Subject: Driverless carrier for our parts racks

We run assembly halls where people push loaded racks along shared corridors. We want a driverless transport robot that goes under a rack, lifts it off its stand and takes it to the next line. We expect 100 a year.

The payload is 500 kg, with its centre up to 500 mm above the carrying surface. Travel speed is 1.5 m/s. The lift is 60 mm, in no more than 4 s. A charge must last seven hours. Floors have 5% ramps and joints with steps of up to 5 mm. Corridor junctions let it turn on the spot inside a 1,800 mm circle. A conveyor bridge leaves 1,700 mm of height. Our goods lift limits the empty robot to 400 kg.

The racks are 1,000 mm long. On the stand their underside is 615 mm above the floor. The stand's two rails are 850 mm apart and its uprights 1,200 mm. A robot can reach each stand from one end only, but may stick out by 200 mm at the other. Our docks supply 48 V at up to 40 A through two sprung shoes on the centre line, 102 and 139 mm above the floor. Each shoe pushes with up to 50 N.

We won't lay tape, wires or marks on the floor. People walk beside the robot, lean on it and kick it, so it must meet ISO 3691-4. The halls are dry, but floors are mopped and some racks drip. Our own fitters must be able to change a battery or an electrical unit without dismantling the chassis.

As for making it, your usual base will do: machining, sheet metal, welding, castings, mouldings, printed parts, extrusions, painting and catalogue suppliers.

**Design reasoning**

**What the rack and the corridor fix**

The rack's underside is at 615 mm. With 60 mm of lift I put the deck at 585 mm lowered and 645 mm raised, which gives 30 mm to drive in and 30 mm to carry clear. A deck 750 wide passes between rails 850 apart. The body may be wider, since it runs below the rails.

For the load sums I take the robot at 345 kg, which is my sum of the pieces. The nominal figure for a machine of this size is 300 kg. Loaded, that makes 845 kg. On a 5% ramp it asks 845 × 9.81 × 0.05 = 414 N, plus about 166 N of rolling resistance at 2%, so 580 N.

Turning on the spot decides the drive. A driven axle 150 mm from one end would swing the far corner round a circle of about 2,350 mm. Two driven wheels at mid-length, steered by their difference in speed, turn about the middle. Four swivel castors carry the rest.

**Six wheels on a floor that isn't flat**

Six wheels on a rigid frame won't do. I estimate a polyurethane tyre at 1,500 N/mm, so it yields under 1 mm at its working load, and a 5 mm step can take a drive wheel off the floor. Sprung drive wheels keep contact, but their spring force is fixed while the payload goes from nothing to 500 kg.

I therefore make each side a bogie. A rocker carries one drive wheel and one front castor, and the frame rests on the pivot between them, 230 mm ahead of the wheel axle. Both rear castors stand under one walking beam that swings about the centre line. The frame has three supports, and the floor's shape no longer decides the wheel loads.

With the castors trailing, each drive wheel gets 4,905 × 430/660 × 165/395 / 2 = 667 N of a centred payload, on top of about 520 N empty. At a friction of 0.6 the pair grips with 2 × 1,190 × 0.6 = 1,430 N, against the 580 N of the ramp.

The rockers swing 2.5° each way, which is 10 mm at the wheel. The beam swings 2°, or 11 mm at each castor. A 5 mm step under one rear castor asks 0.45°. Polyurethane buffers end both motions.

The rocker is 15.88 mm S235 plate, laser-cut, with both seats bored in one set-up. Its pivot is a 25 mm hardened, chromed pin in dry flanged bushes. Loaded, the pin bends with 1,190 × 80 + 1,500 × 5 = 103 N·m at the boss, or 67 MPa. The beam is 60 × 40 × 3 tube, arched over the battery. It sees 1,440 × 315 = 454 N·m, about 65 MPa with the sleeve's hole taken out.

**Wheel drive**

A 750 W servo motor of 2.4 N·m and 3,000 rpm, through a 20:1 planetary wheel gearbox, gives 43 N·m rated and 120 N·m peak at 150 rpm. On a 200 mm wheel that is 1.57 m/s. The ramp needs 580 × 0.1 / 2 = 29 N·m a wheel. The gearbox's own output bearings carry the wheel. The turned aluminium hub takes a bought press-on tyre.

**Sixty millimetres of lift that holds itself**

With about 56 kg of deck and frame, the lift raises 5.45 kN. A scissor starting from 10° would need 5.45 / tan 10° = 31 kN of horizontal push. Four linked screws would work, but a missed end switch would drive them hard into their stops.

I choose four eccentrics of 30 mm throw on two shafts. Half a turn is the full stroke, and both ends are dead centres, so a standing load asks no torque. The worst point is mid-stroke: 5,450 × 0.030 = 163 N·m. The same servo motor through 50:1 and a 20:40 spur pair gives 210 N·m rated. Should power fail halfway, its 4.5 N·m brake could hold 450 N·m at the shaft, and the gearbox bears 240. A 3 s stroke needs about 170 W.

A 10B chain couples the shafts. Their spacing is exactly 44 pitches, 698.5 mm. If all the load stood over the rear shaft, the chain would pull 163 / 0.0507 = 3.2 kN. The 35 mm shafts overhang their bearings by 104 mm to the rollers: 1,362 N × 104 mm = 142 N·m, or 34 MPa with the payload centred. Needle rollers run in slotted yokes of 450 HB wear steel under the deck frame.

Four 25 mm posts take side loads. Their bearings float and are tightened at half stroke, so no bearing seat needs machining after welding.

**Frame and skin at a hundred a year**

This volume pays for no press tools or moulds. The frame is laser-cut S235: 4.76 mm floor and load plates, joined by tabbed bulkheads and webs. The lift's pedestals stand at 205 mm from the centre line, over those webs, with their inner feet 14 mm off the bulkheads. The mass limit leaves room for steel, so I needn't weld an aluminium chassis.

The covers are 1.52 mm DC01, cut, bent or rolled, and painted. Cover stops behind the end covers' lower edges take kicks. The deck is a folded pan of 3.04 mm S355 on 40 mm square tube. Guards hang from the deck frame and still reach 10 mm into the base box when it is raised, so no gap opens into the mechanism. The lift floor is a tray that drains into the castor wells, away from the electrics. The recessed charging insulator and the camera bezels are printed in PA12.

**Seeing and stopping**

Without floor marks it navigates by a laser scanner on a mast, whose top is at 1,500 mm. The mast stands at the rear corner, behind the rack. Two 275° safety scanners at opposite corners look out through a slot between the lower and upper covers. Six stop buttons, two bumpers and eight drop sensors complete the ring. The safety controller drops the contactors and the spring brakes.

**Power, leads and service**

A 48 V, 40 Ah battery holds 1,920 Wh, or 274 W on average over seven hours. Electronics and lights take about 100 W of that, and the drives' logic and the released brakes up to 48 W more. The battery slides out behind the rear cover. The drive and power trays slide out sideways, held inside by two catches and outside by two screws each.

Leads to the wheel motors hang in free arches and follow the rockers. Leads to the rear cross the walking beam on its fixed bridge or pass under or beside it. The mast's leads end in a plug at its foot, so it lifts off whole.

Assembly starts with the welded frame. Bumpers, running gear, electrical trays and the finished lift follow, then guards, deck, battery, covers and mast.

**Check against the brief**

The model has the 40 Ah battery, not the larger one that the seven hours below ask for.

- Payload 500 kg and lift 60 mm: met in torque, 163 N·m needed against 210. Lift time is 3 s against 4. Strength isn't shown yet: the stresses above are static and for a centred load, so off-centre loads, shocks and weld fatigue have still to be worked out.
- Speed: met, 1.57 m/s available.
- Rack and stand: met. The robot is 1,062 wide between uprights 1,200 apart. With the rack centred over the drive wheels it sticks out by 626 − 500 = 126 mm at the far end, of the 200 allowed. It must enter contacts first and back out, because the mast can't pass under the rack.
- Turning circle: met, about 1,560 mm. The mast's antenna sets it, not the bumpers. A centred rack up to 1,200 wide needs at most 2 × √(600² + 500²) = 1,562 mm.
- Height: met empty, 1,500 mm. A rack on the raised deck must be less than 1,700 − 645 = 1,055 mm tall. How tall are yours?
- Mass: 345 kg by my sum, inside 400; to be weighed.
- Ramps: met in swing, 1.9° of 2.5°, in torque, 29 N·m of 43, and in dry grip, 580 N of 1,430. Wet, the tyres need a friction of 580 / 2,380 = 0.24, to be measured before release.
- Steps: met in swing; to be driven. From a standstill, the two front castors square against a 5 mm edge ask about 2 × 1,500 × 0.48 = 1,440 N, all the grip there is, so the robot may need a run-up. The controller must therefore back off from an edge that holds it and return at 0.3 m/s: that brings 845 × 0.3² / 2 = 38 J, and lifting both castors takes 2 × 1,500 × 0.005 = 15 J.
- Seven hours: missed. Loaded travel at full speed takes 166 × 1.5 = 250 W at the wheels alone, so without pauses the charge lasts at most 1,920 / (250 + 148) = 4.8 h. Seven hours of it ask for 7 × 398 = 2,786 Wh, or 58 Ah, before the drives' losses. The 40 Ah last only if the robot stands at least half of each hour, since (274 − 148) / 250 = 0.5. How much of each hour will it stand? From that and a test on your real routes the larger battery has still to be sized, and it costs mass. Between the handle and the rear cover about 50 mm are free, so with the same cells it can hold 50 / 230 = 22% more; beyond that it takes denser cells.
- Dock: met. The contacts sit at 102 and 139 mm and take 40 A on 16 mm² leads. The shoes push with 2 × 50 = 100 N, against 2 × 520 × 0.6 = 624 N of braked grip.
- No floor marks: none needed, by the scanner on the mast; still open for tall loads, as below.
- Drips, mopping, kicks and leaning: to be tested.
- Battery and unit changes: met for the battery and the units on the drive and power trays. The control tray's inner screws lie about 300 mm behind the front cover, and the brake chopper sits under the lift floor, between the bulkheads. Both changes are to be tested.
- ISO 3691-4: to be assessed and tested.

The bogies have their price. With under a third of the weight on the drive wheels, grip limits braking to 1,430 / 845 = 1.7 m/s². A stop from 1.5 m/s takes about 0.67 m on the level, before any load transfer, and more down a ramp or when it backs out with a tall load. The scanner fields must allow for it. Mopping lowers the grip of 0.6 that this counts on, so before release I set the fields from stops measured on a wet floor with a full load, down a ramp and backing out, and lower the speed wherever the scanners can't see that far.

The pivots are also the forward tipping line. With the load centre 500 mm above the raised deck, I estimate that the rear castors lift at 2.9 m/s², and at 0.5 less down a 5% ramp. Sideways, the inner rocker unloads at about 3.1 m/s², a turn of 0.73 m radius at full speed, so the controller must hold turns to 1 m/s², a radius of 2.25 m at full speed. Both need a tilt test.

Loads taller than about 0.8 m above the raised deck also hide part of the navigation scanner's view. The robot has yet to prove that it keeps its way with your tallest rack; if it can't, the mast must grow, by less than the 200 mm left under the bridge.

design.py (build123d, millimetres) builds the pieces and their assembly, and ends with product, the parts list, where each made piece names the folder of its shop programs. Its other words: bodies: what moves as one, the first standing still; joins: how the copies of a body hold; joints: a tree, each at 0 in the pose drawn; stops: copies that meet at the end of a range; loops: pins that close a linkage; couples: gears, screws, belts and cables; rolls: how it runs on the floor; cables: drawn only; order: each copy with the way it comes from, and how far; show: about six seconds of the product at work; along: threaded on before the wire is fixed; carries: the load of its use; yearly: how many are made in a year; spec: the ratings, loads, sizes and flows of such a product; drives: what moves each axis; tools: tool points with their payload. Part 1 of 6:

FILE: design.py
"""Autonomous mobile transport robot with a lifting deck: 500 kg, 1.5 m/s, 60 mm of lift.

It travels along y. The origin lies on the floor between the drive wheels; the charging contacts face -y.
"""

from math import acos, atan2, cos, degrees, pi, radians, sin, tan

from build123d import *


# ---------------------------------------------------------------- stock and threads
SKIN, BOX_T, THIN, PLATE, TRAY_T, LUG_T, SHELF_T, PAD_T, ROCKER_T = 1.52, 1.9, 3.04, 4.76, 6.35, 7.94, 9.53, 12.7, 15.88
ACRYLIC_T = 2
PITCH = {3: 0.5, 4: 0.7, 5: 0.8, 6: 1, 8: 1.25, 10: 1.5, 12: 1.75}
CLEAR = {3: 3.4, 4: 4.5, 5: 5.5, 6: 6.6, 8: 9, 10: 11, 12: 13.5}
CSK_D, TAPPING_PILOT = 9, 2.3  # for ISO 10642 M4 and for 2.9 mm tapping screws
LEAD, PLAY, DOWEL_PLAY = 0.5, 0.06, 0.1  # lead-in chamfer, running play, play at a dowel's free end
EDGE_BREAK = 0.3  # the cut edges of floor plate, covers, box, deck and all other long blanks are deburred by brush to this radius; drawn square
TAB_L, TAB_H, TAB_PLAY = 30, 4, 0.2  # tabs locate the plates of a weldment in each other's slots
PLUG_HOLE, LEAD_COLLAR_D = 12, 11.5  # a lead's M8 plug passes the hole, and its moulded collar fills it
CLINCH_HOLE, CLINCH_D, CLINCH_H = 8.7, 11, 4  # M6 self-clinching nut

# ---------------------------------------------------------------- body; x and y count from the middle
BODY_X, BODY_Y, CORNER_R = 505, 600, 100
WAIST_X, WAIST_Y, FLANK_Y = 475, 280, 370
SKIRT_Z, LEDGE_Z, BAND_Z, TOP_Z = 55.5, 181, 220, 313
SEAM, BAND_SEAM_Y, CORNER_LEG = 0.5, 490, 21.5
CORNER_X, CORNER_Y = BODY_X - CORNER_R, BODY_Y - CORNER_R
END_COVER_X, SIDE_COVER_Y = CORNER_X - CORNER_LEG - SEAM, CORNER_Y - CORNER_LEG - SEAM
LEDGE_W, SIDE_LEDGE_X, SIDE_SKIRT_Z = 60, 425, 30
WHEEL_GUARD_L, WHEEL_GUARD_TOP = 260, 214.5  # it passes under the light strip, so that the side cover draws off by itself
CORNER_BAND = 10
FOOT, FOOT_H, FOOT_ALONG = 16, 45, 11.5
CORNER_FEET = [(-FOOT_ALONG, 2 * SKIN + FOOT / 2 - CORNER_R), (CORNER_R - 2 * SKIN - FOOT / 2, FOOT_ALONG)]
SOFFIT_X, SIDE_SOFFIT_X, SIDE_SOFFIT_Y = 378, 435, 475
END_TOP_SCREWS = [(-424, -522), (0, -580), (424, -522)]
SIDE_TOP_SCREWS = [(424, y) for y in (-445, 0, 445)]
BUMPER_Z, BUMPER_H, BUMPER_OUT = 25, 30, 26
STRIP_W, STRIP_T, END_STRIP = 12, 4, 710
SIDE_STRIP = 900

# ---------------------------------------------------------------- fittings of the covers
LAMP_X, SIDE_LAMP_Y, LAMP_Z, LAMP_L, LAMP_H, LAMP_SCREW, LAMP_FLUTE = 331, 432, 277, 62, 29, 23, 7
NOTCH_X, SIDE_NOTCH_Y, NOTCH_W, NOTCH_H, NOTCH_DEEP = 343, 445, 41, 22, 10
DROP_W, DROP_D, DROP_H, DROP_SCREW = 32, 20, 18, 11
DROP_TILT, RAMP_BACK, RAMP_ACCESS = 25, 14, 9  # the beams meet the floor half a metre out
CAMERA_Z, BEZEL_W, BEZEL_H, BEZEL_T, LENS_L, LENS_H, CAMERA_SCREW = 269, 76, 42, 10, 54, 22, 32
STOP_X, STOP_Z, SIDE_STOP_Y, CUP_D, CUP_DEEP, STOP_HOLE = 205, 263, 236, 58, 32, 22.3  # IEC 60947-5-1 22 mm hole
WINDOW_FROM, WINDOW_TO, WINDOW_Z, WINDOW_H, PANE_LAP = 19, 75, 227, 31, 5
PORT_Y, PORT_Z, PORT_L, PORT_H, PORT_SCREW = 40, 266, 160, 56, 72
GRILLE_X, GRILLE_Z, GRILLE_PITCH, GRILLE_COUNT, GRILLE_D = 228, 117, 5, (17, 13), 2.5
RECESS_Z, RECESS_W, RECESS_H, RECESS_DEEP, RECESS_FLOOR = 118, 216, 86, 12, (150, 68)
CONTACT_L, CONTACT_H, CONTACT_ZS, CONTACT_SCREW, CONTACT_TAP = 86, 22, (102, 139), 28, 8.2
BLOCK_WALL, BLOCK_FOOT, BLOCK_TOE, WASHER_T, CONTACT_SLEEVE_D, BLOCK_SCREWS = 8, 10, -534, 1, 8, [(-50, -560), (50, -560)]
END_HUB, SIDE_HUB, HUB_SCREW = (-150, -575), (464, -125), 52  # junction boxes on the soffits
END_STRIP_Y, SIDE_STRIP_X = -552, 446
END_STRIP_LEAD, SIDE_STRIP_LEAD, BUMPER_LEAD_X = (-250, END_STRIP_Y), (SIDE_STRIP_X, -320), -230

# ---------------------------------------------------------------- frame
FLOOR_Z, LOAD_Z = 30, TOP_Z - SKIN
FLOOR_TOP, UNDER_LOAD = FLOOR_Z + PLATE, LOAD_Z - PLATE
BULKHEAD_X, BULKHEAD_Y, WEB_X, WEB_END, LOAD_INSET = 400, 270, 205, 500, 10
LOAD_RIM_X, LOAD_NOTCHES = 434, [(-470, -295), (-250, 250), (295, 470)]  # the side covers lie on the rim and on the tongues between its notches
RAIL_H, RAIL_SCREW_Z, RAIL_SCREW_XS, RAIL_SCREW_Y = 24, 44, (-300, -160, 160, 300), 420
POST_D, SLOT_POST, SLOT_POST_L, COVER_POST_D, COVER_POST_TAP = 12, (375, 512), 280, 16, 12
END_POST, SIDE_POST = (355, 583), (462, 330)
THREAD_PAD, ACCESS_D = 30, 12
COVER_STOP_X, COVER_STOP_L, COVER_STOP_TOP, MAST_RIB_H = 100, 40, 59, 48
BAY_WINDOW, BAY_WINDOW_Z, WEB_WINDOW_Y, TOW_HOLE, TOW_HOLE_D = (140, 115), 222.5, 387, (474, 95), 24
SIDE_WINDOW, SIDE_WINDOW_Z, OUTER_WINDOW_X, INNER_WINDOW_X = (66, 70), 250, 350, 252
BULKHEAD_TABS, WEB_TABS, LUG_TABS = (-360, -120, 120, 360), (315, 455), (-240, -185)
LUG_X, BEAM_X, BEAM_H, LUG_END, LUG_HEAD = 240, 304, 80, -160, 32  # the pivot lug's inner face, the side beam's outer face
UPPER_WINDOW, UPPER_WINDOW_Z, LOWER_WINDOW, LOWER_WINDOW_Z = (300, 50), 264, (340, 130), 140
LIFT_WINDOW, LIFT_WINDOW_Y, WINDOW_R, TRIM_T, TRIM_LIP = (210, 380), 10, 15, 1.5, 5
CABLE_TRAY_X, CABLE_TRAY_W, CABLE_TRAY_Z, CABLE_TRAY_H, CABLE_TRAY_SCREW = 85, 100, 240, 20, (35, 227)
CASTOR_X, CASTOR_Y, CASTOR_H, CASTOR_D, CASTOR_TRAIL, CASTOR_ROOM = 315, 400, 125, 100, 30, 196
FRONT_CASTOR_Y, FRONT_CASTOR_ROOM = 425, 184
CASTOR_HOLES, CASTOR_PLATE, CASTOR_PLATE_T = (40, 50), (102, 122), 6.5
SHELF_TOP = CASTOR_H + SHELF_T
SCANNER_OUT, SCANNER_HEAD, SCANNER_HOLES = 27, 70, 38
SCANNER_RODS, SCANNER_ROD_L = [(472, -487), (392, -567), (430, -450)], 125  # the bracket is levelled and locked between the nuts of three M8 rods
SCANNER = (CORNER_X + SCANNER_OUT, -CORNER_Y - SCANNER_OUT)
CORNER_SENSOR, CORNER_SENSOR_SCREW = (-456, -540), 14
SPEAKER_Y, SPEAKER_W, SPEAKER_HOLES = -587, 70, 29
STRAP = (322, -578)

# ---------------------------------------------------------------- drive modules
# Each rocker is a bogie: it carries a drive wheel and a front castor, and the frame rests on its pivot between them.
WHEEL_X, WHEEL_D, WHEEL_W, HUB_WEB, HUB_DISH = 390, 200, 50, 12, 134
RIM_D, RIM_PRESS, RIM_LIP = 150, 0.24, 3  # for a press-on band 200 x 50 - 150
AXLE_Z = WHEEL_D / 2
ROCKER_X, PIVOT_Y, ROCKER_SWING, ROCKER_R, ROCKER_NECK = 330, -230, 2.5, 65, 36  # 10 up and down at the wheel; a 5% ramp asks 1.9 degrees
ROCKER_MID = ROCKER_X + ROCKER_T / 2
ARM_MID, ARM_HALF, ARM_CREST, ARM_END, NOSE_Y, ARM_SLOT_W = ROCKER_X - PAD_T / 2, 58, 182, -186, -261, 22
ARM_SCREWS = [(y, AXLE_Z + z) for y in (-200, -246) for z in (-38, 38)]
ARM_DOWELS, ARM_DOWEL_D = [(-223, AXLE_Z + z) for z in (-42, 42)], 12
ARM_DOWEL_HOLE = ARM_DOWEL_D + DOWEL_PLAY  # the dowels are pressed into the rocker on the bench, and slide into the arm
# An ear of the castor pad swings between two buffers on the web, which meet it long before the bumper meets the floor (3.7 degrees).
BUFFER_D, BUFFER_H, BUFFER_STUD, BUFFER_OUT, BUFFER_Y, BUFFER_TAB = 30, 15, 10, 22, 478, 16
BUFFER_X = WEB_X + PLATE / 2 + BUFFER_OUT
BUFFER_REACH = (BUFFER_Y + BUFFER_D / 2 + PIVOT_Y) * tan(radians(ROCKER_SWING))
BUFFER_ZS = [AXLE_Z + (z - AXLE_Z) / cos(radians(ROCKER_SWING)) + s * BUFFER_REACH for z, s in ((CASTOR_H, -1), (SHELF_TOP, 1))]
GEARBOX_PILOT, GEARBOX_PCD, GEARBOX_BACK, GEARBOX_OUT = 90, 109, 70, 65
HUB_PILOT, HUB_RECESS, HUB_PCD, HUB_DOWEL_D, HUB_SPIGOT, HUB_TAP = 63, 31.5, 50, 6, 4, 11  # ISO 9409-1-50: seven M6 and a dowel
HUB_DOWEL_SHANK, HUB_DOWEL_PRESS, HUB_DOWEL_L, HUB_DOWEL_HEAD = 4, 0.02, 10, 7  # its shank is pressed into the hub on the bench, and its head slides into the flange
MOTOR_W, MOTOR_PILOT, MOTOR_PCD, MOTOR_SHAFT, MOTOR_FLANGE = 80, 70, 90, 19, 8  # 80 mm servo flange
STATOR_L, BRAKE_L, ENCODER_L = 100, 40, 25
PIN_D, PIN_PLAY, PIN_TAP, PIN_WASHER_W, KEEPER_R, KEEPER_EDGE = 25, 0.08, 20, 44, 32, 10
BOSS_D, BOSS_L = 44, 70  # one bore holds the pin, through both the pivot lug and the side beam
SLEEVE_L, SLEEVE_D, SLEEVE_COLLAR, END_PLAY, SEAL_CORD = 80, 44, 50, 0.1, 2
BUSH_D, BUSH_L, BUSH_FLANGE, BUSH_FLANGE_T, BUSH_PRESS = 28, 20, 35, 1.5, 0.04  # ISO 3547 flanged bush 25 x 28 x 21.5
SLEEVE_X = LUG_X + BOSS_L + END_PLAY + BUSH_FLANGE_T
SLEEVE_COLLAR_L = ROCKER_X - SLEEVE_X
PIN_L = SLEEVE_X + SLEEVE_L + BUSH_FLANGE_T + END_PLAY - LUG_X
MUDGUARD_R, MUDGUARD_W, MUDGUARD_FOOT, MUDGUARD_SCREW, WHEEL_NOTCH = 106, 70, 52, 76, 105
MOTOR_NM, MOTOR_PEAK, MOTOR_RPM, WHEEL_RATIO, LIFT_GEARBOX_RATIO, GEARBOX_PEAK = 2.4, 7.2, 3000, 20, 50, 120

# ---------------------------------------------------------------- walking beam
# Both rear castors stand under one beam, which arches over the battery and swings about y on the same pin, sleeve and bushes as a rocker.
# The frame so rests on three pivots, and all six wheels keep their loads on an uneven floor.
WALK_H, WALK_W, WALK_WALL, WALK_SWING = 60, 40, 3, 2  # 11 up and down at each castor
WALK_BUFFER_SEAT = UNDER_LOAD - PAD_T
WALK_Z = WALK_BUFFER_SEAT - BUFFER_H - (BUFFER_X + BUFFER_D / 2) * tan(radians(WALK_SWING)) - WALK_H / 2 / cos(radians(WALK_SWING))
WALK_LEG_L, WALK_SLEEVE_Y = WALK_Z - CASTOR_H - LUG_T, CASTOR_Y + WALK_W / 2 + SLEEVE_COLLAR_L
SHELF_VENT, SHELF_WAIST = 24, (22, 35)
# The bridge spans from web to web, and holds the pin at both ends. A peel shim sets the end play between its welded bosses.
WALK_SHIM_T, WALK_SHIM_PLAY = 2, 0.5
BRIDGE_Y, BRIDGE_BOSS_D, BRIDGE_BOSS_L = WALK_SLEEVE_Y - (SLEEVE_L - WALK_SHIM_T) / 2, 42, (BOSS_L - WALK_SHIM_T) / 2
BRIDGE_TOP, BRIDGE_SEAT, BRIDGE_SHOULDER, BRIDGE_DROP, BRIDGE_BELLY = 46, 10, 5, 32, 45  # heights count from the pin
BRIDGE_WINDOW, BRIDGE_WINDOW_X, BRIDGE_TIE_HOLE, BRIDGE_TIE_D = (125, 100), 92, (192, 45), 8
BOSS_RIB_L, BOSS_RIB_CLIP, BOSS_RIB_TAB = 28, 5, 10
WALK_WINDOW_W, WALK_WINDOW_Z = CASTOR_PLATE[1] + 10, CASTOR_H - 7  # the welded beam goes in from the side, through both webs

# ---------------------------------------------------------------- lift: box, guards and deck
BOX_X, BOX_Y, BOX_CHAMFER, BOX_TOP, RIM_X, RIM_Y = 400, 500, 15, 416, 367, 479
BOX_LEDGE_X, BOX_LEDGE_W = 344, 20
BOX_SEAL_T, BOX_SEAL_H, BOX_SEAM = 3, 4, 2  # the top covers squeeze a foam strip against the foot of the box
BOX_WINDOW_W, BOX_WINDOW_Z, BOX_WINDOW_H, RACK_SENSOR_Z, RACK_TAB_Y, RACK_SCREW = 41, 352, 58, 374, -475, 15
JOG_X, JOG_Z, JOG_HOLE, JOG_SCREW, JOG_FLANGE_T = 193, 375, (22, 30), 17, 2.5
GUARD_X, GUARD_Y, GUARD_R, END_GUARD_X, END_GUARD_Y = 340, 475, 25, 204, 467
GUARD_LIP_Y = 453  # the four guards are welded to a ring at their lips
GUARD_Z, GUARD_TOP, GUARD_GAP, GUARD_STOP_X, GUARD_STOP_Y, GUARD_STOP_TOP, GUARD_FLOAT = 346, 578, 4, 110, 80, 460, 4
DECK_W, DECK_L, DECK_Y, DECK_TOP, DECK_SKIRT = 750, 1040, -35, 585, 71
REFLECTOR = (-21, 551, 23)
RIB_X, RIB_SCREW_YS, CROSS_SCREW_XS = 155, (-280, -235, -25, 170, 260), (-320, -228, 228, 320)

# ---------------------------------------------------------------- lift mechanism
# The lift floor is a tray over the electrics: it drains only into the four castor wells, and its cable window has a dam.
LIFT_FLOOR_T, LIFT_DRAINS, LIFT_DAM = THIN, [(255, 305, 330, 425), (352, 305, 388, 430)], 6
LIFT_FLOOR_TOP = LOAD_Z + LIFT_FLOOR_T
LIFT_BOLTS = [(s * x, y) for s in (1, -1) for x, y in ((280, -462), (326, 0), (280, 462))]
LIFT_DOWELS, DOWEL_D = [(285, 60), (-285, -60)], 8
CHAIN_PITCH, CHAIN_SPAN, SPROCKET_TEETH, ROLLER_D = 15.875, 44, 20, 10.16  # ISO 606 10B-1
SPROCKET_R = CHAIN_PITCH / 2 / sin(pi / SPROCKET_TEETH)
SHAFT_D, SHAFT_Y, SHAFT_Z, THROW = 35, CHAIN_SPAN * CHAIN_PITCH / 2, 470, 30
KEY_W, KEY_H, KEY_DEEP, KEY_L, GEAR_KEY_L, KEY_CLEAR = 10, 8, 5, 28, 40, 0.3  # DIN 6885 A 10 x 8
KEY_TOP = SHAFT_D / 2 - KEY_DEEP + KEY_H
END_KEY_L, END_WASHER_D, END_WASHER_T, END_RECESS, END_TAP, SPACER_D, SPACER_WALL = 25, 40, 4, 4.5, 14, 44, 4
BLOCK_X, BLOCK_H, BLOCK_BOLTS, BLOCK_FOOT_T, INSERT_D, INSERT_SCREW_Z = 205, 47.6, 63.5, 17, 48, 20.5  # UCP207
INSERT_BACK, INSERT_FRONT, BLOCK_DOWELS, BLOCK_DOWEL_D = 17.5, 25.4, [(18, 77), (-18, -77)], 6
HEAVY_WASHER_T = 6  # DIN 7349, to bridge the slots of the pillow blocks
STAND_TOP, STAND_R, PEDESTAL_L, PEDESTAL_W, STAND_L, STAND_W = SHAFT_Z - BLOCK_H, 5, 200, 60, 126, 84
STAND_TIE_X, STAND_TIE_H, LIFT_TAB_H = 186, 90, 2  # the tabs end 1 short of the lift floor's underside, which leaves room for their plug welds
STRINGER_Y, STRINGER_RAIL = SHAFT_Y + PEDESTAL_L / 2, 28
# Outside each bearing lie a sprocket or a spacer, an eccentric and the shaft's end washer, each against the next.
HUB_L, ECCENTRIC_D, CHAIN_X = 34, 92, -254
SPROCKET_X, ECCENTRIC_SEAT = -BLOCK_X - INSERT_FRONT - HUB_L / 2, BLOCK_X + INSERT_FRONT + HUB_L + 0.1
ECCENTRIC_X, SHAFT_X = ECCENTRIC_SEAT + HUB_L / 2, ECCENTRIC_SEAT + HUB_L - END_RECESS
MODULE, GEAR_TEETH, PINION_TEETH, BACKLASH = 3, 40, 20, 0.15
GEAR_X, GEAR_W, GEAR_HUB_D = 133, 30, 56
GEAR_HUB_L = BLOCK_X - INSERT_BACK - GEAR_X - GEAR_W  # it stops on the bearing
PINION_W, PINION_HUB_D, PINION_HUB_L, PINION_BORE, PINION_KEY_W, PINION_KEY_TOP = 32, 46, 12, 25, 8, 15.5  # DIN 6885 8 x 7
PINION_RISE, GEAR_CENTRES = 18, MODULE * (GEAR_TEETH + PINION_TEETH) / 2  # so high that the motor draws off over the pillow block
PINION_Y, PINION_Z = GEAR_CENTRES * cos(radians(PINION_RISE)) - SHAFT_Y, SHAFT_Z + GEAR_CENTRES * sin(radians(PINION_RISE))
BRACKET_X, BRACKET_W, GUSSET, LIFT_PILOT, LIFT_PCD, LIFT_GEARBOX_L = 110, 120, (42, 85), 80, 100, 120
# The mesh is set at assembly: the motor bracket slides 3 each way on its stand for the backlash, and four peel shims square the flanks.
BRACKET_BOLTS, BRACKET_EDGE, BRACKET_SLIDE, SHIM_T, BRACKET_WASHER_T = [(y, z - PINION_Z) for z in (412, 362) for y in (-35, 35)], 18, 3, 1, 2
MOTOR_STAND_X = BRACKET_X + SHELF_T + SHIM_T
MOTOR_TIE_W, MOTOR_TIE_FLANGE = BLOCK_X - PEDESTAL_W / 2 - MOTOR_STAND_X - SHELF_T, 40
FOLLOWER_D, FOLLOWER_W, FOLLOWER_STUD, FOLLOWER_SEAT, FOLLOWER_L, FOLLOWER_WASHER = 32, 14, 12, 12, 25, 2.5  # CF12-1
FOLLOWER_X = ECCENTRIC_SEAT + HUB_L + FOLLOWER_WASHER
YOKE_X, YOKE_RIM, YOKE_SCREW_ZS, YOKE_LUG_H, YOKE_OVERRUN = 302.5, 18, (497, 527), 60, 12
TUBE, TUBE_WALL, TUBE_R, TUBE_CAP_T = 40, 4, 6, TRAY_T
TUBE_Z = DECK_TOP - THIN - TUBE / 2
UNDER_TUBE = TUBE_Z - TUBE / 2
CROSS_HALF, RIB_HALF, MIDDLE_HALF = GUARD_X - SKIN - TUBE_CAP_T, SHAFT_Y - TUBE / 2, RIB_X - TUBE / 2
STUB_L = END_GUARD_Y - SKIN - TUBE_CAP_T - SHAFT_Y - TUBE / 2
GUIDE_Y, GUIDE_D, GUIDE_L, GUIDE_TAP, POST_PAD, POST_SEAT, POST_SEAT_D, POST_ACCESS = 110, 25, 188, 20, (36, 50), 2, 25.4, 18
# The posts set their own bearings: each swivels in its flange, floats on its stand, and is tightened with the deck at half stroke.
GUIDE_HOUSING, GUIDE_H, GUIDE_FLANGE, GUIDE_FLANGE_T, GUIDE_SCREW, GUIDE_FLOAT = 50, 30, 68, 10, 26, 2.5
GUIDE_PLAY, GUIDE_ROOM = 0.3, 34  # play for four posts in four bearings
SWITCH_ZS, TENSIONER_SCREW = (348, 395), 48

# ---------------------------------------------------------------- mast
MAST_X, MAST_Y, MAST_D, MAST_WALL, MAST_TOP = 400, 560, 30, 3, 1412
SOCKET_D, SOCKET_L, SOCKET_SEAT, SOCKET_SCREW_ZS, SOCKET_CAP_D, KEY_HOLE_D = 45, 58, 5, (300, 278), 56, 7
MAST_FOOT = LOAD_Z - SOCKET_L + SOCKET_SEAT
DOG_D, DOG_L, MAST_PLUG_L, MAST_PLUG_NOSE = 4, 3, 16, 12  # a dog point clocks the mast, and a plug joins its leads
MAST_PLUG_GLUE, RECEPTACLE_PRESS = 0.3, 0.15  # the plug is bonded into the raw tube, the receptacle pressed into the turned socket
MAST_OUTLET_Z, MAST_OUTLET_D = 1280, 20
LIDAR_X, LIDAR_TOP, LIDAR_SCREWS = 14, 1500, [(30, -16), (30, 16)]
TOWER_X, TOWER_D, KNUCKLE_Z, TOWER_TOP, TOWER_BASE, TIER, HEAD_BACK = 68, 40, 1425, 1373, 50, 38, 35
KNUCKLE_SCREW = 7
ANTENNA_D, ANTENNA_L, ANTENNA_KNEE, ANTENNA_STUD, ANTENNA_Z = 10, 130, 16, 10, 1402  # one hangs behind the tower, one stands on the far left socket

# ---------------------------------------------------------------- electrics
# The drive tray slides out to the right and the power tray to the left, behind the wheels: two catches hold their inner edges,
# and the only screws stand at the outer edge, just behind the side cover.
BAY_TRAY, BAY_TRAY_X, BAY_TRAY_Y, CONTROL_TRAY, CONTROL_TRAY_Y, TRAY_EDGE = (430, 152), 220, 187, (340, 245), -408, 10
BAY_TRAY_SCREW_Y, CATCH_Y, CATCH_REACH, CATCH_H, CATCH_TAB, CATCH_PLAY = 45, 50, 12, 9, 7, 0.7  # the play takes the thickest plate and the powder coat
BATTERY, BATTERY_Z, BATTERY_TRAY_W, BATTERY_TRAY_END, CLAMP_SCREW_X = (380, 230, 135), 60, 340, 545, 100
BATTERY_FRONT = BULKHEAD_Y + PLATE / 2
BATTERY_BACK, CLAMP_LEG, CLAMP_HOLE = BATTERY_FRONT + BATTERY[1], 40, 26
HANDLE_W, HANDLE_OUT, HANDLE_Z, BATTERY_PLUG, BATTERY_PLUG_OUT = 130, 45, 85, (-145, 76), 22
EAR_T = 4
SERVO_XS, SERVO_H, SERVO_HOLES = (-40, -145, 65), 50, [(x, y) for x in (-38, 38) for y in (-69, 69)]
FUSES_X, FUSES_H, FUSES_HOLES = 159, 40, [(0, -69), (0, 69)]
CHOPPER, CHOPPER_H, CHOPPER_HOLES = (0, -150), 45, [(x, y) for x in (-76, 76) for y in (-25, 25)]
CONTACTOR_XS, STUD_X, STUD_TOP, CONTACTOR_HOLES = (85, 165, 5), 14, 74, [(0, -35), (0, 35)]
RESISTOR, RESISTOR_H, RESISTOR_HOLES = (125, 58), 16, [(-31, 0), (31, 0)]
DIN_X, DIN_L, DIN_HOLES = -117, 170, [(-78, 0), (78, 0)]
BUSBAR_X, RELAY_X, CONVERTER_X = -83, -133, -167
RESERVE, RESERVE_H, RESERVE_HOLES = (295, 548), 55, [(-46, 0), (46, 0)]
PANEL_X, PANEL_Y, PANEL_W, PANEL_TOP, PANEL_FOOT, PANEL_LAP = -270, 593, 144, 175, 55, 6
PANEL_FEET = [(PANEL_X + s * 55, PANEL_Y - 40) for s in (1, -1)]
# x and z of each unit on the switch panel, the diameter of its hole, and how far above and below this its screws stand
BREAKER, RELEASE_KEY, FUSE_HOLDER, CHARGE_SOCKET = (-312, 120, 30, 26), (-266, 143, 22.3, 17), (-266, 92, 13, 13), (-224, 120, 24, 18)
PANEL_UNITS = (BREAKER, RELEASE_KEY, FUSE_HOLDER, CHARGE_SOCKET)
PANEL_SCREWS = [(x, z + s * reach) for x, z, d, reach in PANEL_UNITS for s in (1, -1)]
COMPUTER, COMPUTER_HOLES = (-70, 56), [(x, y) for x in (-76, 76) for y in (-30, 30)]
SAFETY, SAFETY_HOLES = (88, 66), [(-56, 0), (56, 0)]
ROUTER, ROUTER_HOLES = (-95, -66), [(-51, 0), (51, 0)]
BOARD, BOARD_L, BOARD_W, BOARD_T, SPACER_H = (65, -62), 140, 80, 1.6, 10
BOARD_HOLES = [(x * (BOARD_L / 2 - 5), y * (BOARD_W / 2 - 5)) for x in (-1, 1) for y in (-1, 1)]

SOCKET_H = 8  # the plugs stand on the lids, where a hand reaches them
COMPUTER_H, COMPUTER_SOCKETS = 48, [(x, y) for y in (-45, -25) for x in range(-50, 51, 20)]
SAFETY_H, SAFETY_SOCKETS = 56, [(x, y) for y in range(-40, 41, 20) for x in range(-40, 41, 20)]
ROUTER_H, ROUTER_SOCKETS, ROUTER_JACKS = 30, [(x, 20) for x in range(-30, 31, 20)], [(-32, -24), (32, -24)]
HUB_H, HUB_SOCKETS = 20, [(13 * (k - 3.5), 0) for k in range(8)]
BOARD_PLUGS = {1: (-50, 33), 2: (-30, 33), 3: (-10, 33), 4: (10, 33), 5: (-45, -34), 6: (-25, -34), 7: (-5, -34), 8: (15, -34), 9: (40, -34), 10: (45, 34)}

SIDES = (1, -1)
QUARTERS = [(1, -1), (-1, 1), (1, 1), (-1, -1)]
UP, DOWN, RIGHT, LEFT, BACK, FRONT = (0, 0, 1), (0, 0, -1), (1, 0, 0), (-1, 0, 0), (0, 1, 0), (0, -1, 0)
ON, UNDER = (Align.CENTER, Align.CENTER, Align.MIN), (Align.CENTER, Align.CENTER, Align.MAX)
END_FACE, SIDE_FACE, WAIST_FACE = Plane.XZ.offset(BODY_Y), Plane.YZ.offset(BODY_X), Plane.YZ.offset(WAIST_X)


# ================================================================ sketches and features that recur
def four(x, y):
    return [(sx * x, sy * y) for sx, sy in QUARTERS]


def both_ends(spots):
    return [(s * x, s * y) for s in SIDES for x, y in spots]


def shifted(spots, x, y):
    return [(x + u, y + v) for u, v in spots]


def ring(pcd, count, start=0):
    return [(pcd / 2 * cos(radians(start + 360 * k / count)), pcd / 2 * sin(radians(start + 360 * k / count))) for k in range(count)]


def outline(corners, plane=Plane.XY):
    """A closed sketch through (x, y) or (x, y, radius)."""
    with BuildSketch(plane) as sketch:
        Polygon(*[c[:2] for c in corners], align=None)
        for x, y, radius in [c for c in corners if len(c) == 3]:
            fillet(sketch.vertices().sort_by_distance((x, y, 0))[0], radius)
    return sketch.sketch


def sheet_faces(corners, t, r):
    """Both faces of a sheet that runs along the corners, with its metal on the left and the inside radius r, or one for each corner."""
    points = [Vector(*c) for c in corners]
    ways = [(b - a).normalized() for a, b in zip(points, points[1:])]
    given, other = [], []
    for point, come, go, inside in zip(points, ways[:1] + ways, ways + ways[-1:], r if isinstance(r, list) else [r] * len(points)):
        across = point + Vector(-come.Y - go.Y, come.X + go.X) * (t / (1 + come.dot(go)))
        turn = come.cross(go).Z
        radii = ([], []) if abs(turn) < 1e-6 else ([inside + t], [inside]) if turn > 0 else ([inside], [inside + t])
        given.append((point.X, point.Y, *radii[0]))
        other.append((across.X, across.Y, *radii[1]))
    return given, other


def bent(corners, t, r, plane=Plane.XY):
    """The section of a bent sheet."""
    given, other = sheet_faces(corners, t, r)
    return outline(given + other[::-1], plane)


def turned(profile):
    """Revolves (radius, z) corners about Z."""
    revolve(outline(profile, Plane.XZ), Axis.Z)


def holes(d, spots, plane=Plane.XY, depth=None):
    with Locations(plane), Locations(*spots):
        Hole(d / 2, depth)


def countersunk(spots, z):
    with Locations(Plane.XY.offset(z)), Locations(*spots):
        CounterSinkHole(CLEAR[4] / 2, CSK_D / 2, depth=10, counter_sink_angle=90)


def tapped(m, spots, plane, depth):
    """Blind threads: the tap drill goes two pitches deeper, and ends in its point."""
    core, bottom = (m - PITCH[m]) / 2, depth + 2 * PITCH[m]
    holes(m, spots, plane, depth)
    holes(2 * core, spots, plane, bottom)
    with Locations(plane.offset(-bottom)), Locations(*spots):
        Cone(0, core, core * tan(radians(31)), align=UNDER, mode=Mode.SUBTRACT)


def windows(boxes, radius, plane=Plane.XY, depth=20):
    """Cuts rounded windows (x0, y0, x1, y1) through a wall."""
    with BuildSketch(plane) as sketch:
        for x0, y0, x1, y1 in boxes:
            with Locations(((x0 + x1) / 2, (y0 + y1) / 2)):
                RectangleRounded(abs(x1 - x0), abs(y1 - y0), radius)
    extrude(sketch.sketch, amount=depth, both=True, mode=Mode.SUBTRACT)


def about(x, y, w, h):
    return (x - w / 2, y - h / 2, x + w / 2, y + h / 2)


def slots(spots, length, width):
    """Square-cornered slots for tabs of this section."""
    with Locations(*spots):
        Box(length + TAB_PLAY, width + TAB_PLAY, 40, mode=Mode.SUBTRACT)


def foot_line(start, end, tabs):
    """A wall's lower edge, with its tabs into the floor plate."""
    teeth = [(x + s * TAB_L / 2, FLOOR_TOP - deep) for x in tabs for s, deep in ((-1, 0), (-1, TAB_H), (1, TAB_H), (1, 0))]
    return [(start, FLOOR_TOP), *teeth, (end, FLOOR_TOP)]


def mirrored(boxes, signs=QUARTERS):
    return [(sx * x0, sy * y0, sx * x1, sy * y1) for x0, y0, x1, y1 in boxes for sx, sy in signs]


def flank(reach):
    """The right side's outer face from -reach to +reach, with its waist."""
    return [(BODY_X, -reach), (BODY_X, -FLANK_Y), (WAIST_X, -WAIST_Y), (WAIST_X, WAIST_Y), (BODY_X, FLANK_Y), (BODY_X, reach)]


def end_run(reach):
    """The near end's outer face, from one side round to the other."""
    return [(-BODY_X, -reach), (-BODY_X, -BODY_Y), (BODY_X, -BODY_Y), (BODY_X, -reach)]


def plan(inset):
    """The body's outline, drawn in all round."""
    x, y, r = BODY_X - inset, BODY_Y - inset, CORNER_R - inset
    half = [(x, -y, r), *[(u - inset, v, 10) for u, v in flank(0)[1:-1]], (x, y, r)]
    return half + [(-u, -v, radius) for u, v, radius in half]


def bay_tray_holes(side):
    return [(side * (BAY_TRAY[0] / 2 - TRAY_EDGE), s * BAY_TRAY_SCREW_Y) for s in SIDES]


CONTROL_TRAY_HOLES = four(CONTROL_TRAY[0] / 2 - TRAY_EDGE, CONTROL_TRAY[1] / 2 - TRAY_EDGE)
CATCH_SPOTS = [(0, BAY_TRAY_Y + s * CATCH_Y) for s in SIDES]
CASTOR_SPOTS = [(sx * CASTOR_X, CASTOR_Y if sy > 0 else -FRONT_CASTOR_Y) for sx, sy in QUARTERS]


# ================================================================ covers
def lamp_holes(spots, plane):
    holes(TAPPING_PILOT, [(u + s * LAMP_SCREW, LAMP_Z) for u in spots for s in SIDES], plane, 5)
    holes(PLUG_HOLE, [(u, LAMP_Z) for u in spots], plane, 5)


def sector(r, start, end, z):
    """A wedge of the near left corner, in degrees from the end face."""
    rim = [(-CORNER_X - r * sin(radians(a)), -CORNER_Y - r * cos(radians(a))) for a in (start, (start + end) / 2, end)]
    return outline([(-CORNER_X, -CORNER_Y), *rim], Plane.XY.offset(z))


def make_end_band():
    with BuildPart() as band:
        extrude(bent(end_run(BAND_SEAM_Y + SEAM), SKIN, CORNER_R - SKIN, Plane.XY.offset(BAND_Z)), amount=LOAD_Z - BAND_Z)
        lamp_holes((-LAMP_X, LAMP_X), END_FACE)
        windows([about(s * NOTCH_X, BAND_Z, NOTCH_W, 2 * NOTCH_H) for s in SIDES], 2, END_FACE)
        windows([about(0, CAMERA_Z, LENS_L + 1, LENS_H + 1)], LENS_H / 2, END_FACE)
        holes(CLEAR[3], [(s * CAMERA_SCREW, CAMERA_Z) for s in SIDES], END_FACE, 5)
        holes(CUP_D, [(STOP_X, STOP_Z)], END_FACE, 5)
        holes(KEY_HOLE_D, [(s * MAST_X, z) for s in SIDES for z in SOCKET_SCREW_ZS], END_FACE, 5)
        extrude(sector(1.5 * CORNER_R, WINDOW_FROM, WINDOW_TO, WINDOW_Z), amount=WINDOW_H, mode=Mode.SUBTRACT)
    return band.part


def make_end_top():
    y, box_y = BAND_SEAM_Y + SEAM, BOX_Y + BOX_SEAM
    box_x = BOX_X - BOX_CHAMFER + BOX_SEAM * tan(pi / 8)
    with BuildPart() as top:
        rim = sheet_faces(end_run(y), SKIN, CORNER_R - SKIN)[0]
        extrude(outline([*rim, (box_x + box_y - y, -y), (box_x, -box_y), (-box_x, -box_y), (-box_x - box_y + y, -y)]), amount=SKIN)
        holes(CLEAR[4], END_TOP_SCREWS)
        holes(MAST_D + 2, [(s * MAST_X, -MAST_Y) for s in SIDES])
    return top.part


RAMP_TOE = NOTCH_DEEP + 1
RAMP_ACCESS_IN = RAMP_TOE + DROP_D / 2 / cos(radians(DROP_TILT))


def make_sensor_ramp():
    """It lies on a soffit like a roof, and aims a drop sensor at the floor; its origin is the middle of the sensor's seat."""
    leg = SKIN + (DROP_D / 2 + RAMP_BACK - SKIN) * tan(radians(DROP_TILT))
    with BuildPart() as ramp:
        extrude(bent([(RAMP_BACK, -leg), (RAMP_BACK, 0), (-DROP_D / 2, 0)], SKIN, SKIN, Plane.YZ), amount=DROP_W / 2, both=True)
        holes(CLEAR[3], [(s * DROP_SCREW, 0) for s in SIDES])
    return ramp.part


def make_end_soffit():
    with BuildPart() as soffit:
        with Locations((0, -BODY_Y + (LEDGE_W + SKIN) / 2)):
            Box(2 * SOFFIT_X, LEDGE_W - SKIN, SKIN, align=ON)
        windows([about(s * NOTCH_X, -BODY_Y, NOTCH_W, 2 * NOTCH_DEEP) for s in SIDES], 2)
        holes(RAMP_ACCESS, [(s * NOTCH_X + k * DROP_SCREW, RAMP_ACCESS_IN - BODY_Y) for s in SIDES for k in SIDES])
        holes(CLEAR[3], [(END_HUB[0] + k * HUB_SCREW, END_HUB[1]) for k in SIDES])
        holes(PLUG_HOLE, [END_STRIP_LEAD])
    return soffit.part


def make_side_band():
    with BuildPart() as band:
        extrude(bent(flank(BAND_SEAM_Y), SKIN, SKIN, Plane.XY.offset(BAND_Z)), amount=LOAD_Z - BAND_Z)
        lamp_holes((-SIDE_LAMP_Y, SIDE_LAMP_Y), SIDE_FACE)
        windows([about(s * SIDE_NOTCH_Y, BAND_Z, NOTCH_W, 2 * NOTCH_H) for s in SIDES], 2, SIDE_FACE)
        holes(STOP_HOLE, [(s * SIDE_STOP_Y, STOP_Z) for s in SIDES], WAIST_FACE, 5)
        windows([about(PORT_Y, PORT_Z, PORT_L - 40, PORT_H - 16)], 3, WAIST_FACE)
        holes(TAPPING_PILOT, [(PORT_Y + s * PORT_SCREW, PORT_Z) for s in SIDES], WAIST_FACE, 5)
    return band.part


def make_side_top():
    with BuildPart() as top:
        x, y = BOX_X + BOX_SEAM, BOX_Y - BOX_CHAMFER + BOX_SEAM * tan(pi / 8)
        inner = [(x + y - BAND_SEAM_Y, BAND_SEAM_Y), (x, y), (x, -y), (x + y - BAND_SEAM_Y, -BAND_SEAM_Y)]
        extrude(outline([*sheet_faces(flank(BAND_SEAM_Y), SKIN, SKIN)[0], *inner]), amount=SKIN)
        holes(CLEAR[4], SIDE_TOP_SCREWS)
    return top.part


def make_side_soffit():
    with BuildPart() as soffit:
        extrude(outline([*sheet_faces(flank(SIDE_SOFFIT_Y), SKIN, SKIN)[1], (SIDE_SOFFIT_X, SIDE_SOFFIT_Y), (SIDE_SOFFIT_X, -SIDE_SOFFIT_Y)]), amount=SKIN)
        windows([about(BODY_X, s * SIDE_NOTCH_Y, 2 * NOTCH_DEEP, NOTCH_W) for s in SIDES], 2)
        holes(RAMP_ACCESS, [(BODY_X - RAMP_ACCESS_IN, s * SIDE_NOTCH_Y + k * DROP_SCREW) for s in SIDES for k in SIDES])
        holes(CLEAR[3], [(SIDE_HUB[0], SIDE_HUB[1] + k * HUB_SCREW) for k in SIDES])
        holes(PLUG_HOLE, [SIDE_STRIP_LEAD])
    return soffit.part

def end_cover():
    """The lower cover of an end, with its ledge."""
    extrude(bent([(-BODY_Y + LEDGE_W, LEDGE_Z), (-BODY_Y, LEDGE_Z), (-BODY_Y, SKIRT_Z)], SKIN, SKIN, Plane.YZ), amount=END_COVER_X, both=True)
    holes(CLEAR[5], [(s * END_POST[0], -END_POST[1]) for s in SIDES], Plane.XY.offset(LEDGE_Z), 5)


def make_front_cover():
    with BuildPart() as cover:
        end_cover()
        windows([about(0, RECESS_Z, RECESS_W + 1, RECESS_H + 1)], 1.5, END_FACE)
        with Locations(END_FACE), Locations((GRILLE_X, GRILLE_Z)), GridLocations(GRILLE_PITCH, GRILLE_PITCH, *GRILLE_COUNT):
            Hole(GRILLE_D / 2, 2 * SKIN)
    return cover.part


def make_rear_cover():
    with BuildPart() as cover:
        end_cover()
        windows([(-PANEL_X - PANEL_W / 2 + PANEL_LAP, SKIRT_Z + 2 * PANEL_LAP, -PANEL_X + PANEL_W / 2 - PANEL_LAP, PANEL_TOP - PANEL_LAP)], 6, END_FACE)
    return cover.part


def make_side_cover():
    with BuildPart() as cover:
        extrude(bent(flank(SIDE_COVER_Y), SKIN, SKIN, Plane.XY.offset(SIDE_SKIRT_Z)), amount=LEDGE_Z - SKIN - SIDE_SKIRT_Z)
        lean = degrees(atan2(BODY_X - WAIST_X, FLANK_Y - WAIST_Y))
        with Locations(*[Location((BODY_X, s * FLANK_Y, SKIRT_Z), -s * lean) * Pos(0, s * 95) for s in SIDES]):
            Box(120, 200, 40, align=UNDER, mode=Mode.SUBTRACT)  # room for the bumpers
    return cover.part


def make_side_ledge():
    with BuildPart() as ledge:
        extrude(outline([*sheet_faces(flank(SIDE_COVER_Y), SKIN, SKIN)[0], (SIDE_LEDGE_X, SIDE_COVER_Y), (SIDE_LEDGE_X, -SIDE_COVER_Y)]), amount=SKIN)
        guard_x = SIDE_LEDGE_X - 2 * SKIN - 1  # a flange keeps fingers in the scanner slot off the wheel
        extrude(bent([(guard_x, WHEEL_GUARD_TOP - LEDGE_Z + SKIN), (guard_x, 0), (SIDE_LEDGE_X, 0)], SKIN, SKIN, Plane.XZ), amount=WHEEL_GUARD_L / 2, both=True)
        holes(CLEAR[5], [(SIDE_POST[0], s * SIDE_POST[1]) for s in SIDES])
    return ledge.part


def corner_run(r):
    """The near right corner of the lower band, about the centre of its radius."""
    return [(-CORNER_LEG, -r), (r, -r), (r, CORNER_LEG)]


def make_corner_wall():
    with BuildPart() as wall:
        extrude(bent(corner_run(CORNER_R - SKIN), SKIN, CORNER_R - 2 * SKIN), amount=LEDGE_Z - SKIN - SKIRT_Z)
    return wall.part


def make_corner_band():
    with BuildPart() as band:
        extrude(bent(corner_run(CORNER_R), SKIN, CORNER_R - SKIN), amount=CORNER_BAND)
    return band.part


def corner_top():
    extrude(outline([*sheet_faces(corner_run(CORNER_R), SKIN, CORNER_R - SKIN)[0], (-CORNER_LEG, CORNER_LEG)]), amount=SKIN)


def make_corner_top():
    with BuildPart() as top:
        corner_top()
    return top.part


def make_scanner_top():
    with BuildPart() as top:
        corner_top()
        holes(SCANNER_HEAD + 4, [(SCANNER_OUT, -SCANNER_OUT)])
    return top.part


def make_corner_foot():
    with BuildPart() as foot:
        Box(FOOT, FOOT, FOOT_H, align=UNDER)
        tapped(5, [(0, 0)], Plane.XY, COVER_POST_TAP)
    return foot.part


def make_corner_pane():
    with BuildPart() as pane:
        with Locations((-CORNER_X, -CORNER_Y, WINDOW_Z - PANE_LAP)):
            Cylinder(CORNER_R - SKIN, WINDOW_H + 2 * PANE_LAP, align=ON)
            Cylinder(CORNER_R - SKIN - ACRYLIC_T, WINDOW_H + 2 * PANE_LAP, align=ON, mode=Mode.SUBTRACT)
        extrude(sector(1.5 * CORNER_R, WINDOW_FROM - PANE_LAP, WINDOW_TO + PANE_LAP, BAND_Z), amount=2 * WINDOW_H, mode=Mode.INTERSECT)
    return pane.part


CUP_OUTSIDE = [(CUP_D / 2 + 2, 0), (CUP_D / 2 + 2, -CUP_DEEP - SKIN)]
CUP_INSIDE = [(CUP_D / 2, 0), (CUP_D / 2, -CUP_DEEP, 1), (STOP_HOLE / 2, -CUP_DEEP), (STOP_HOLE / 2, -CUP_DEEP - SKIN)]


def make_stop_cup():
    with BuildPart() as cup:
        turned(CUP_OUTSIDE + CUP_INSIDE[::-1])
    return cup.part


def make_camera_bezel():
    with BuildPart() as bezel:
        with BuildSketch():
            RectangleRounded(BEZEL_W, BEZEL_H, 8)
        extrude(amount=BEZEL_T)
        fillet(bezel.edges().group_by(Axis.Z)[-1], 2)
        windows([about(0, 0, LENS_L + 0.6, LENS_H + 0.6)], LENS_H / 2)
        holes(TAPPING_PILOT, [(s * CAMERA_SCREW, 0) for s in SIDES], depth=BEZEL_T - 2.5)
    return bezel.part


def make_charge_block():
    """The recessed insulator of the charging contacts; it stands on the floor plate and takes the dock's push."""
    lip, back = 4, RECESS_DEEP + BLOCK_WALL
    with BuildPart() as block:
        with BuildSketch(END_FACE):
            with Locations((0, RECESS_Z)):
                RectangleRounded(RECESS_W, RECESS_H, 1)
        extrude(amount=-lip)
        for rim, bottom, start, end, mode in (((RECESS_W - 2, RECESS_H - 2), (RECESS_FLOOR[0] + 14, RECESS_FLOOR[1] + 8), lip, back, Mode.ADD),
                                              ((RECESS_W - 3, RECESS_H - 3), RECESS_FLOOR, 0, RECESS_DEEP, Mode.SUBTRACT)):
            for size, deep in ((rim, start), (bottom, end)):
                with BuildSketch(END_FACE.offset(-deep)):
                    with Locations((0, RECESS_Z + 2 * (deep == end))):
                        Rectangle(*size)
            loft(mode=mode)
        heel, toe = -BODY_Y + back - 4, BLOCK_TOE
        rib_x, rib = 68, [(heel, FLOOR_TOP), (toe, FLOOR_TOP), (toe, FLOOR_TOP + 12), (heel + 8, CONTACT_ZS[1] + 10), (heel, CONTACT_ZS[1] + 10)]
        for s in SIDES:
            extrude(outline(rib, Plane.YZ.offset(s * rib_x)), amount=3, both=True)
        with Locations((0, (heel + toe) / 2, FLOOR_TOP)):
            Box(2 * rib_x, toe - heel, BLOCK_FOOT, align=ON)
        holes(CLEAR[4], BLOCK_SCREWS)
        holes(CONTACT_SLEEVE_D + 0.4, [(s * CONTACT_SCREW, z) for s in SIDES for z in CONTACT_ZS], END_FACE, back)
    return block.part


def make_charge_contact():
    with BuildPart() as contact:
        with BuildSketch():
            SlotOverall(CONTACT_L, CONTACT_H)
        extrude(amount=-RECESS_DEEP)
        chamfer(contact.edges().group_by(Axis.Z)[0], 1)
        tapped(5, [(s * CONTACT_SCREW, 0) for s in SIDES], Plane.XY, CONTACT_TAP)
    return contact.part


CAP_STEM = TOP_Z - SOCKET_SCREW_ZS[0] + 7
SOCKET_CAP = [(MAST_D / 2 - 1, -CAP_STEM), (MAST_D / 2, -CAP_STEM + 1), (MAST_D / 2, 0), (SOCKET_CAP_D / 2, 0), (SOCKET_CAP_D / 2, 1.5), (SOCKET_CAP_D / 2 - 1, 2.5)]


def make_socket_cap():
    with BuildPart() as cap:
        turned([(0, -CAP_STEM), *SOCKET_CAP, (0, SOCKET_CAP[-1][1])])
    return cap.part


ANTENNA_CAP = [(9, -CAP_STEM), (9, -2.5), (CLEAR[6] / 2, -2.5), (CLEAR[6] / 2, SOCKET_CAP[-1][1])]


def make_antenna_cap():
    """A socket cap, hollowed for the antenna's nut and lead."""
    with BuildPart() as cap:
        turned(SOCKET_CAP + ANTENNA_CAP[::-1])
    return cap.part


# ================================================================ lift box, guards and deck
def box_half():
    """The near half of the base box's wall."""
    x, y = BOX_X - BOX_CHAMFER, BOX_Y - BOX_CHAMFER
    return [(-BOX_X, 0), (-BOX_X, -y), (-x, -BOX_Y), (x, -BOX_Y), (BOX_X, -y), (BOX_X, 0)]


def box_plan():
    half = sheet_faces(box_half(), BOX_T, BOX_T)[0][1:-1]
    return half + [(-x, -y, r) for x, y, r in half]


def box_wall():
    extrude(bent(box_half(), BOX_T, BOX_T, Plane.XY.offset(LIFT_FLOOR_TOP)), amount=BOX_TOP - BOX_T - LIFT_FLOOR_TOP)


def make_box_front():
    with BuildPart() as wall:
        box_wall()
        windows([about(0, BOX_WINDOW_Z + BOX_WINDOW_H / 2, BOX_WINDOW_W, BOX_WINDOW_H)], 2, Plane.XZ.offset(BOX_Y))
        windows([about(JOG_X, JOG_Z, *JOG_HOLE)], 0.5, Plane.XZ.offset(BOX_Y))
        holes(TAPPING_PILOT, [(JOG_X + s * JOG_SCREW, JOG_Z) for s in SIDES], Plane.XZ.offset(BOX_Y), 5)
    return wall.part


def make_box_rear():
    with BuildPart() as wall:
        box_wall()
    return wall.part


def make_box_rim():
    with BuildPart() as rim:
        extrude(outline(box_plan()), amount=BOX_T)
        tongue = END_GUARD_Y + GUARD_GAP  # the opening follows the guards, so that no finger gets in beside them
        x, tooth = BOX_LEDGE_X - 1, 16
        quarter = [(END_GUARD_X - GUARD_GAP, -tongue, 2), (END_GUARD_X - GUARD_GAP, -RIM_Y, 2), (x - tooth, -RIM_Y, 2), (x, tooth - RIM_Y, 1.5), (x, -RIM_Y, 2), (RIM_X, -RIM_Y, 2)]
        half = [(-u, v, r) for u, v, r in quarter[::-1]] + quarter
        extrude(outline(half + [(-u, -v, r) for u, v, r in half]), amount=BOX_T, mode=Mode.SUBTRACT)
    return rim.part


def make_box_ledge():
    with BuildPart() as ledge:
        extrude(bent([(BOX_LEDGE_X + BOX_LEDGE_W, BOX_TOP), (BOX_LEDGE_X, BOX_TOP), (BOX_LEDGE_X, LIFT_FLOOR_TOP)], SKIN, SKIN, Plane.XZ), amount=RIM_Y - 3, both=True)
    return ledge.part


def make_box_seal():
    with BuildPart() as seal:
        inside = outline(box_plan())
        extrude(offset(inside, BOX_SEAL_T, mode=Mode.PRIVATE), amount=BOX_SEAL_H)
        extrude(inside, amount=BOX_SEAL_H, mode=Mode.SUBTRACT)
    return seal.part


def make_box_pane():
    """It closes the rack sensor's window."""
    with BuildPart() as pane:
        with BuildSketch():
            RectangleRounded(BOX_WINDOW_W + 2 * PANE_LAP + 4, BOX_WINDOW_H + 2 * PANE_LAP, 3)
        extrude(amount=ACRYLIC_T)
    return pane.part


def stop_head(x):
    """The top of a stop behind a guard whose outer face lies at x."""
    face = x - SKIN - 1.5
    return [(face, LIFT_FLOOR_TOP), (face, GUARD_STOP_TOP - 8), (face - 4, GUARD_STOP_TOP), (face - 12, GUARD_STOP_TOP)]


def make_guard_stop():
    """It stands behind a guard, and takes a knock against it; the guard's outer face lies at x = 0."""
    with BuildPart() as stop:
        upright([(-58, LIFT_FLOOR_TOP), *stop_head(0)], THIN)
    return stop.part


def guard_slots(spots, plane):
    """The guards' screws float in slots, for the shrinkage of the deck frame's welds."""
    windows([about(u, TUBE_Z, CLEAR[5] + GUARD_FLOAT, CLEAR[5] + 0.5) for u in spots], CLEAR[5] / 2, plane, 5)


def make_side_guard():
    with BuildPart() as guard:
        half, radii = [(END_GUARD_X, -GUARD_LIP_Y), (END_GUARD_X, -GUARD_Y), (GUARD_X, -GUARD_Y)], [SKIN, SKIN, GUARD_R - SKIN]
        extrude(bent(half + [(x, -y) for x, y in half[::-1]], SKIN, radii + radii[::-1], Plane.XY.offset(GUARD_Z)), amount=GUARD_TOP - GUARD_Z)
        guard_slots((-SHAFT_Y, SHAFT_Y), Plane.YZ.offset(GUARD_X))
    return guard.part


def make_end_guard():
    with BuildPart() as guard:
        corners = [(-END_GUARD_X, -GUARD_LIP_Y), (-END_GUARD_X, -END_GUARD_Y), (END_GUARD_X, -END_GUARD_Y), (END_GUARD_X, -GUARD_LIP_Y)]
        extrude(bent(corners, SKIN, SKIN, Plane.XY.offset(GUARD_Z)), amount=GUARD_TOP - GUARD_Z)
        guard_slots((-RIB_X, RIB_X), Plane.XZ.offset(END_GUARD_Y))
    return guard.part


BRIGHT_SCREWS = [(x, -SHAFT_Y) for x in CROSS_SCREW_XS]
DARK_SCREWS = [(s * RIB_X, y) for s in SIDES for y in RIB_SCREW_YS] + [(x, SHAFT_Y) for x in CROSS_SCREW_XS]


def make_deck():
    """A pan with four skirts; its origin is the middle of the top."""
    x, y, bend = DECK_W / 2, DECK_L / 2, 2 * THIN + 0.5
    with BuildPart() as deck:
        extrude(bent([(x, -DECK_SKIRT), (x, 0), (-x, 0), (-x, -DECK_SKIRT)], THIN, THIN, Plane.XZ), amount=y - bend, both=True)
        extrude(bent([(y, -DECK_SKIRT), (y, 0), (-y, 0), (-y, -DECK_SKIRT)], THIN, THIN, Plane.YZ), amount=x - bend, both=True)
        with Locations(*[(0, s * (y - THIN / 2), -DECK_SKIRT) for s in SIDES]):  # the skirts close the corners
            Box(DECK_W, THIN, DECK_SKIRT - bend, align=ON)
        with Locations(*[(s * (x - THIN / 2), 0, -DECK_SKIRT) for s in SIDES]):
            Box(THIN, DECK_L - 2 * THIN - 1, DECK_SKIRT - bend, align=ON)
        countersunk(shifted(BRIGHT_SCREWS + DARK_SCREWS, 0, -DECK_Y), 0)
    return deck.part


# ================================================================ mast
def make_mast_tube():
    with BuildPart() as tube:
        with BuildSketch():
            Circle(MAST_D / 2)
            Circle(MAST_D / 2 - MAST_WALL, mode=Mode.SUBTRACT)
        extrude(amount=MAST_TOP - MAST_FOOT)
        holes(MAST_OUTLET_D, [(0, MAST_OUTLET_Z - MAST_FOOT)], Plane.YZ.offset(-MAST_D / 2), MAST_D / 2)
        holes(DOG_D, [(0, SOCKET_SCREW_ZS[1] - MAST_FOOT)], Plane.XZ.offset(-MAST_D / 2), MAST_D / 2)
    return tube.part


def make_head_plate():
    left, right, front, screw_z, antenna_z = -36, LIDAR_X + 26, -26, KNUCKLE_Z + KNUCKLE_SCREW - MAST_TOP, ANTENNA_Z - MAST_TOP
    with BuildPart() as plate:
        extrude(bent([(front, 0), (HEAD_BACK, 0), (HEAD_BACK, screw_z + 8)], PLATE, PLATE, Plane.YZ.offset(left)), amount=right - left)
        tab = [(TOWER_X - 10, screw_z - 8, 3), (TOWER_X - 10, antenna_z - 10, 6), (TOWER_X + 10, antenna_z - 10, 6)]  # for the antenna
        arm = [(right, screw_z - 8), *tab, (TOWER_X + 10, screw_z + 8, 6), (right, screw_z + 8)]
        extrude(outline(arm, Plane.XZ.offset(-HEAD_BACK)), amount=PLATE)
        holes(CLEAR[3], LIDAR_SCREWS)
        holes(CLEAR[6], [(TOWER_X, screw_z), (TOWER_X, antenna_z)], Plane.XZ)
    return plate.part


# ================================================================ welded frame
TRAY_SCREWS = [spot for s in SIDES for spot in shifted(bay_tray_holes(s), s * BAY_TRAY_X, BAY_TRAY_Y)] + shifted(CONTROL_TRAY_HOLES, 0, CONTROL_TRAY_Y)
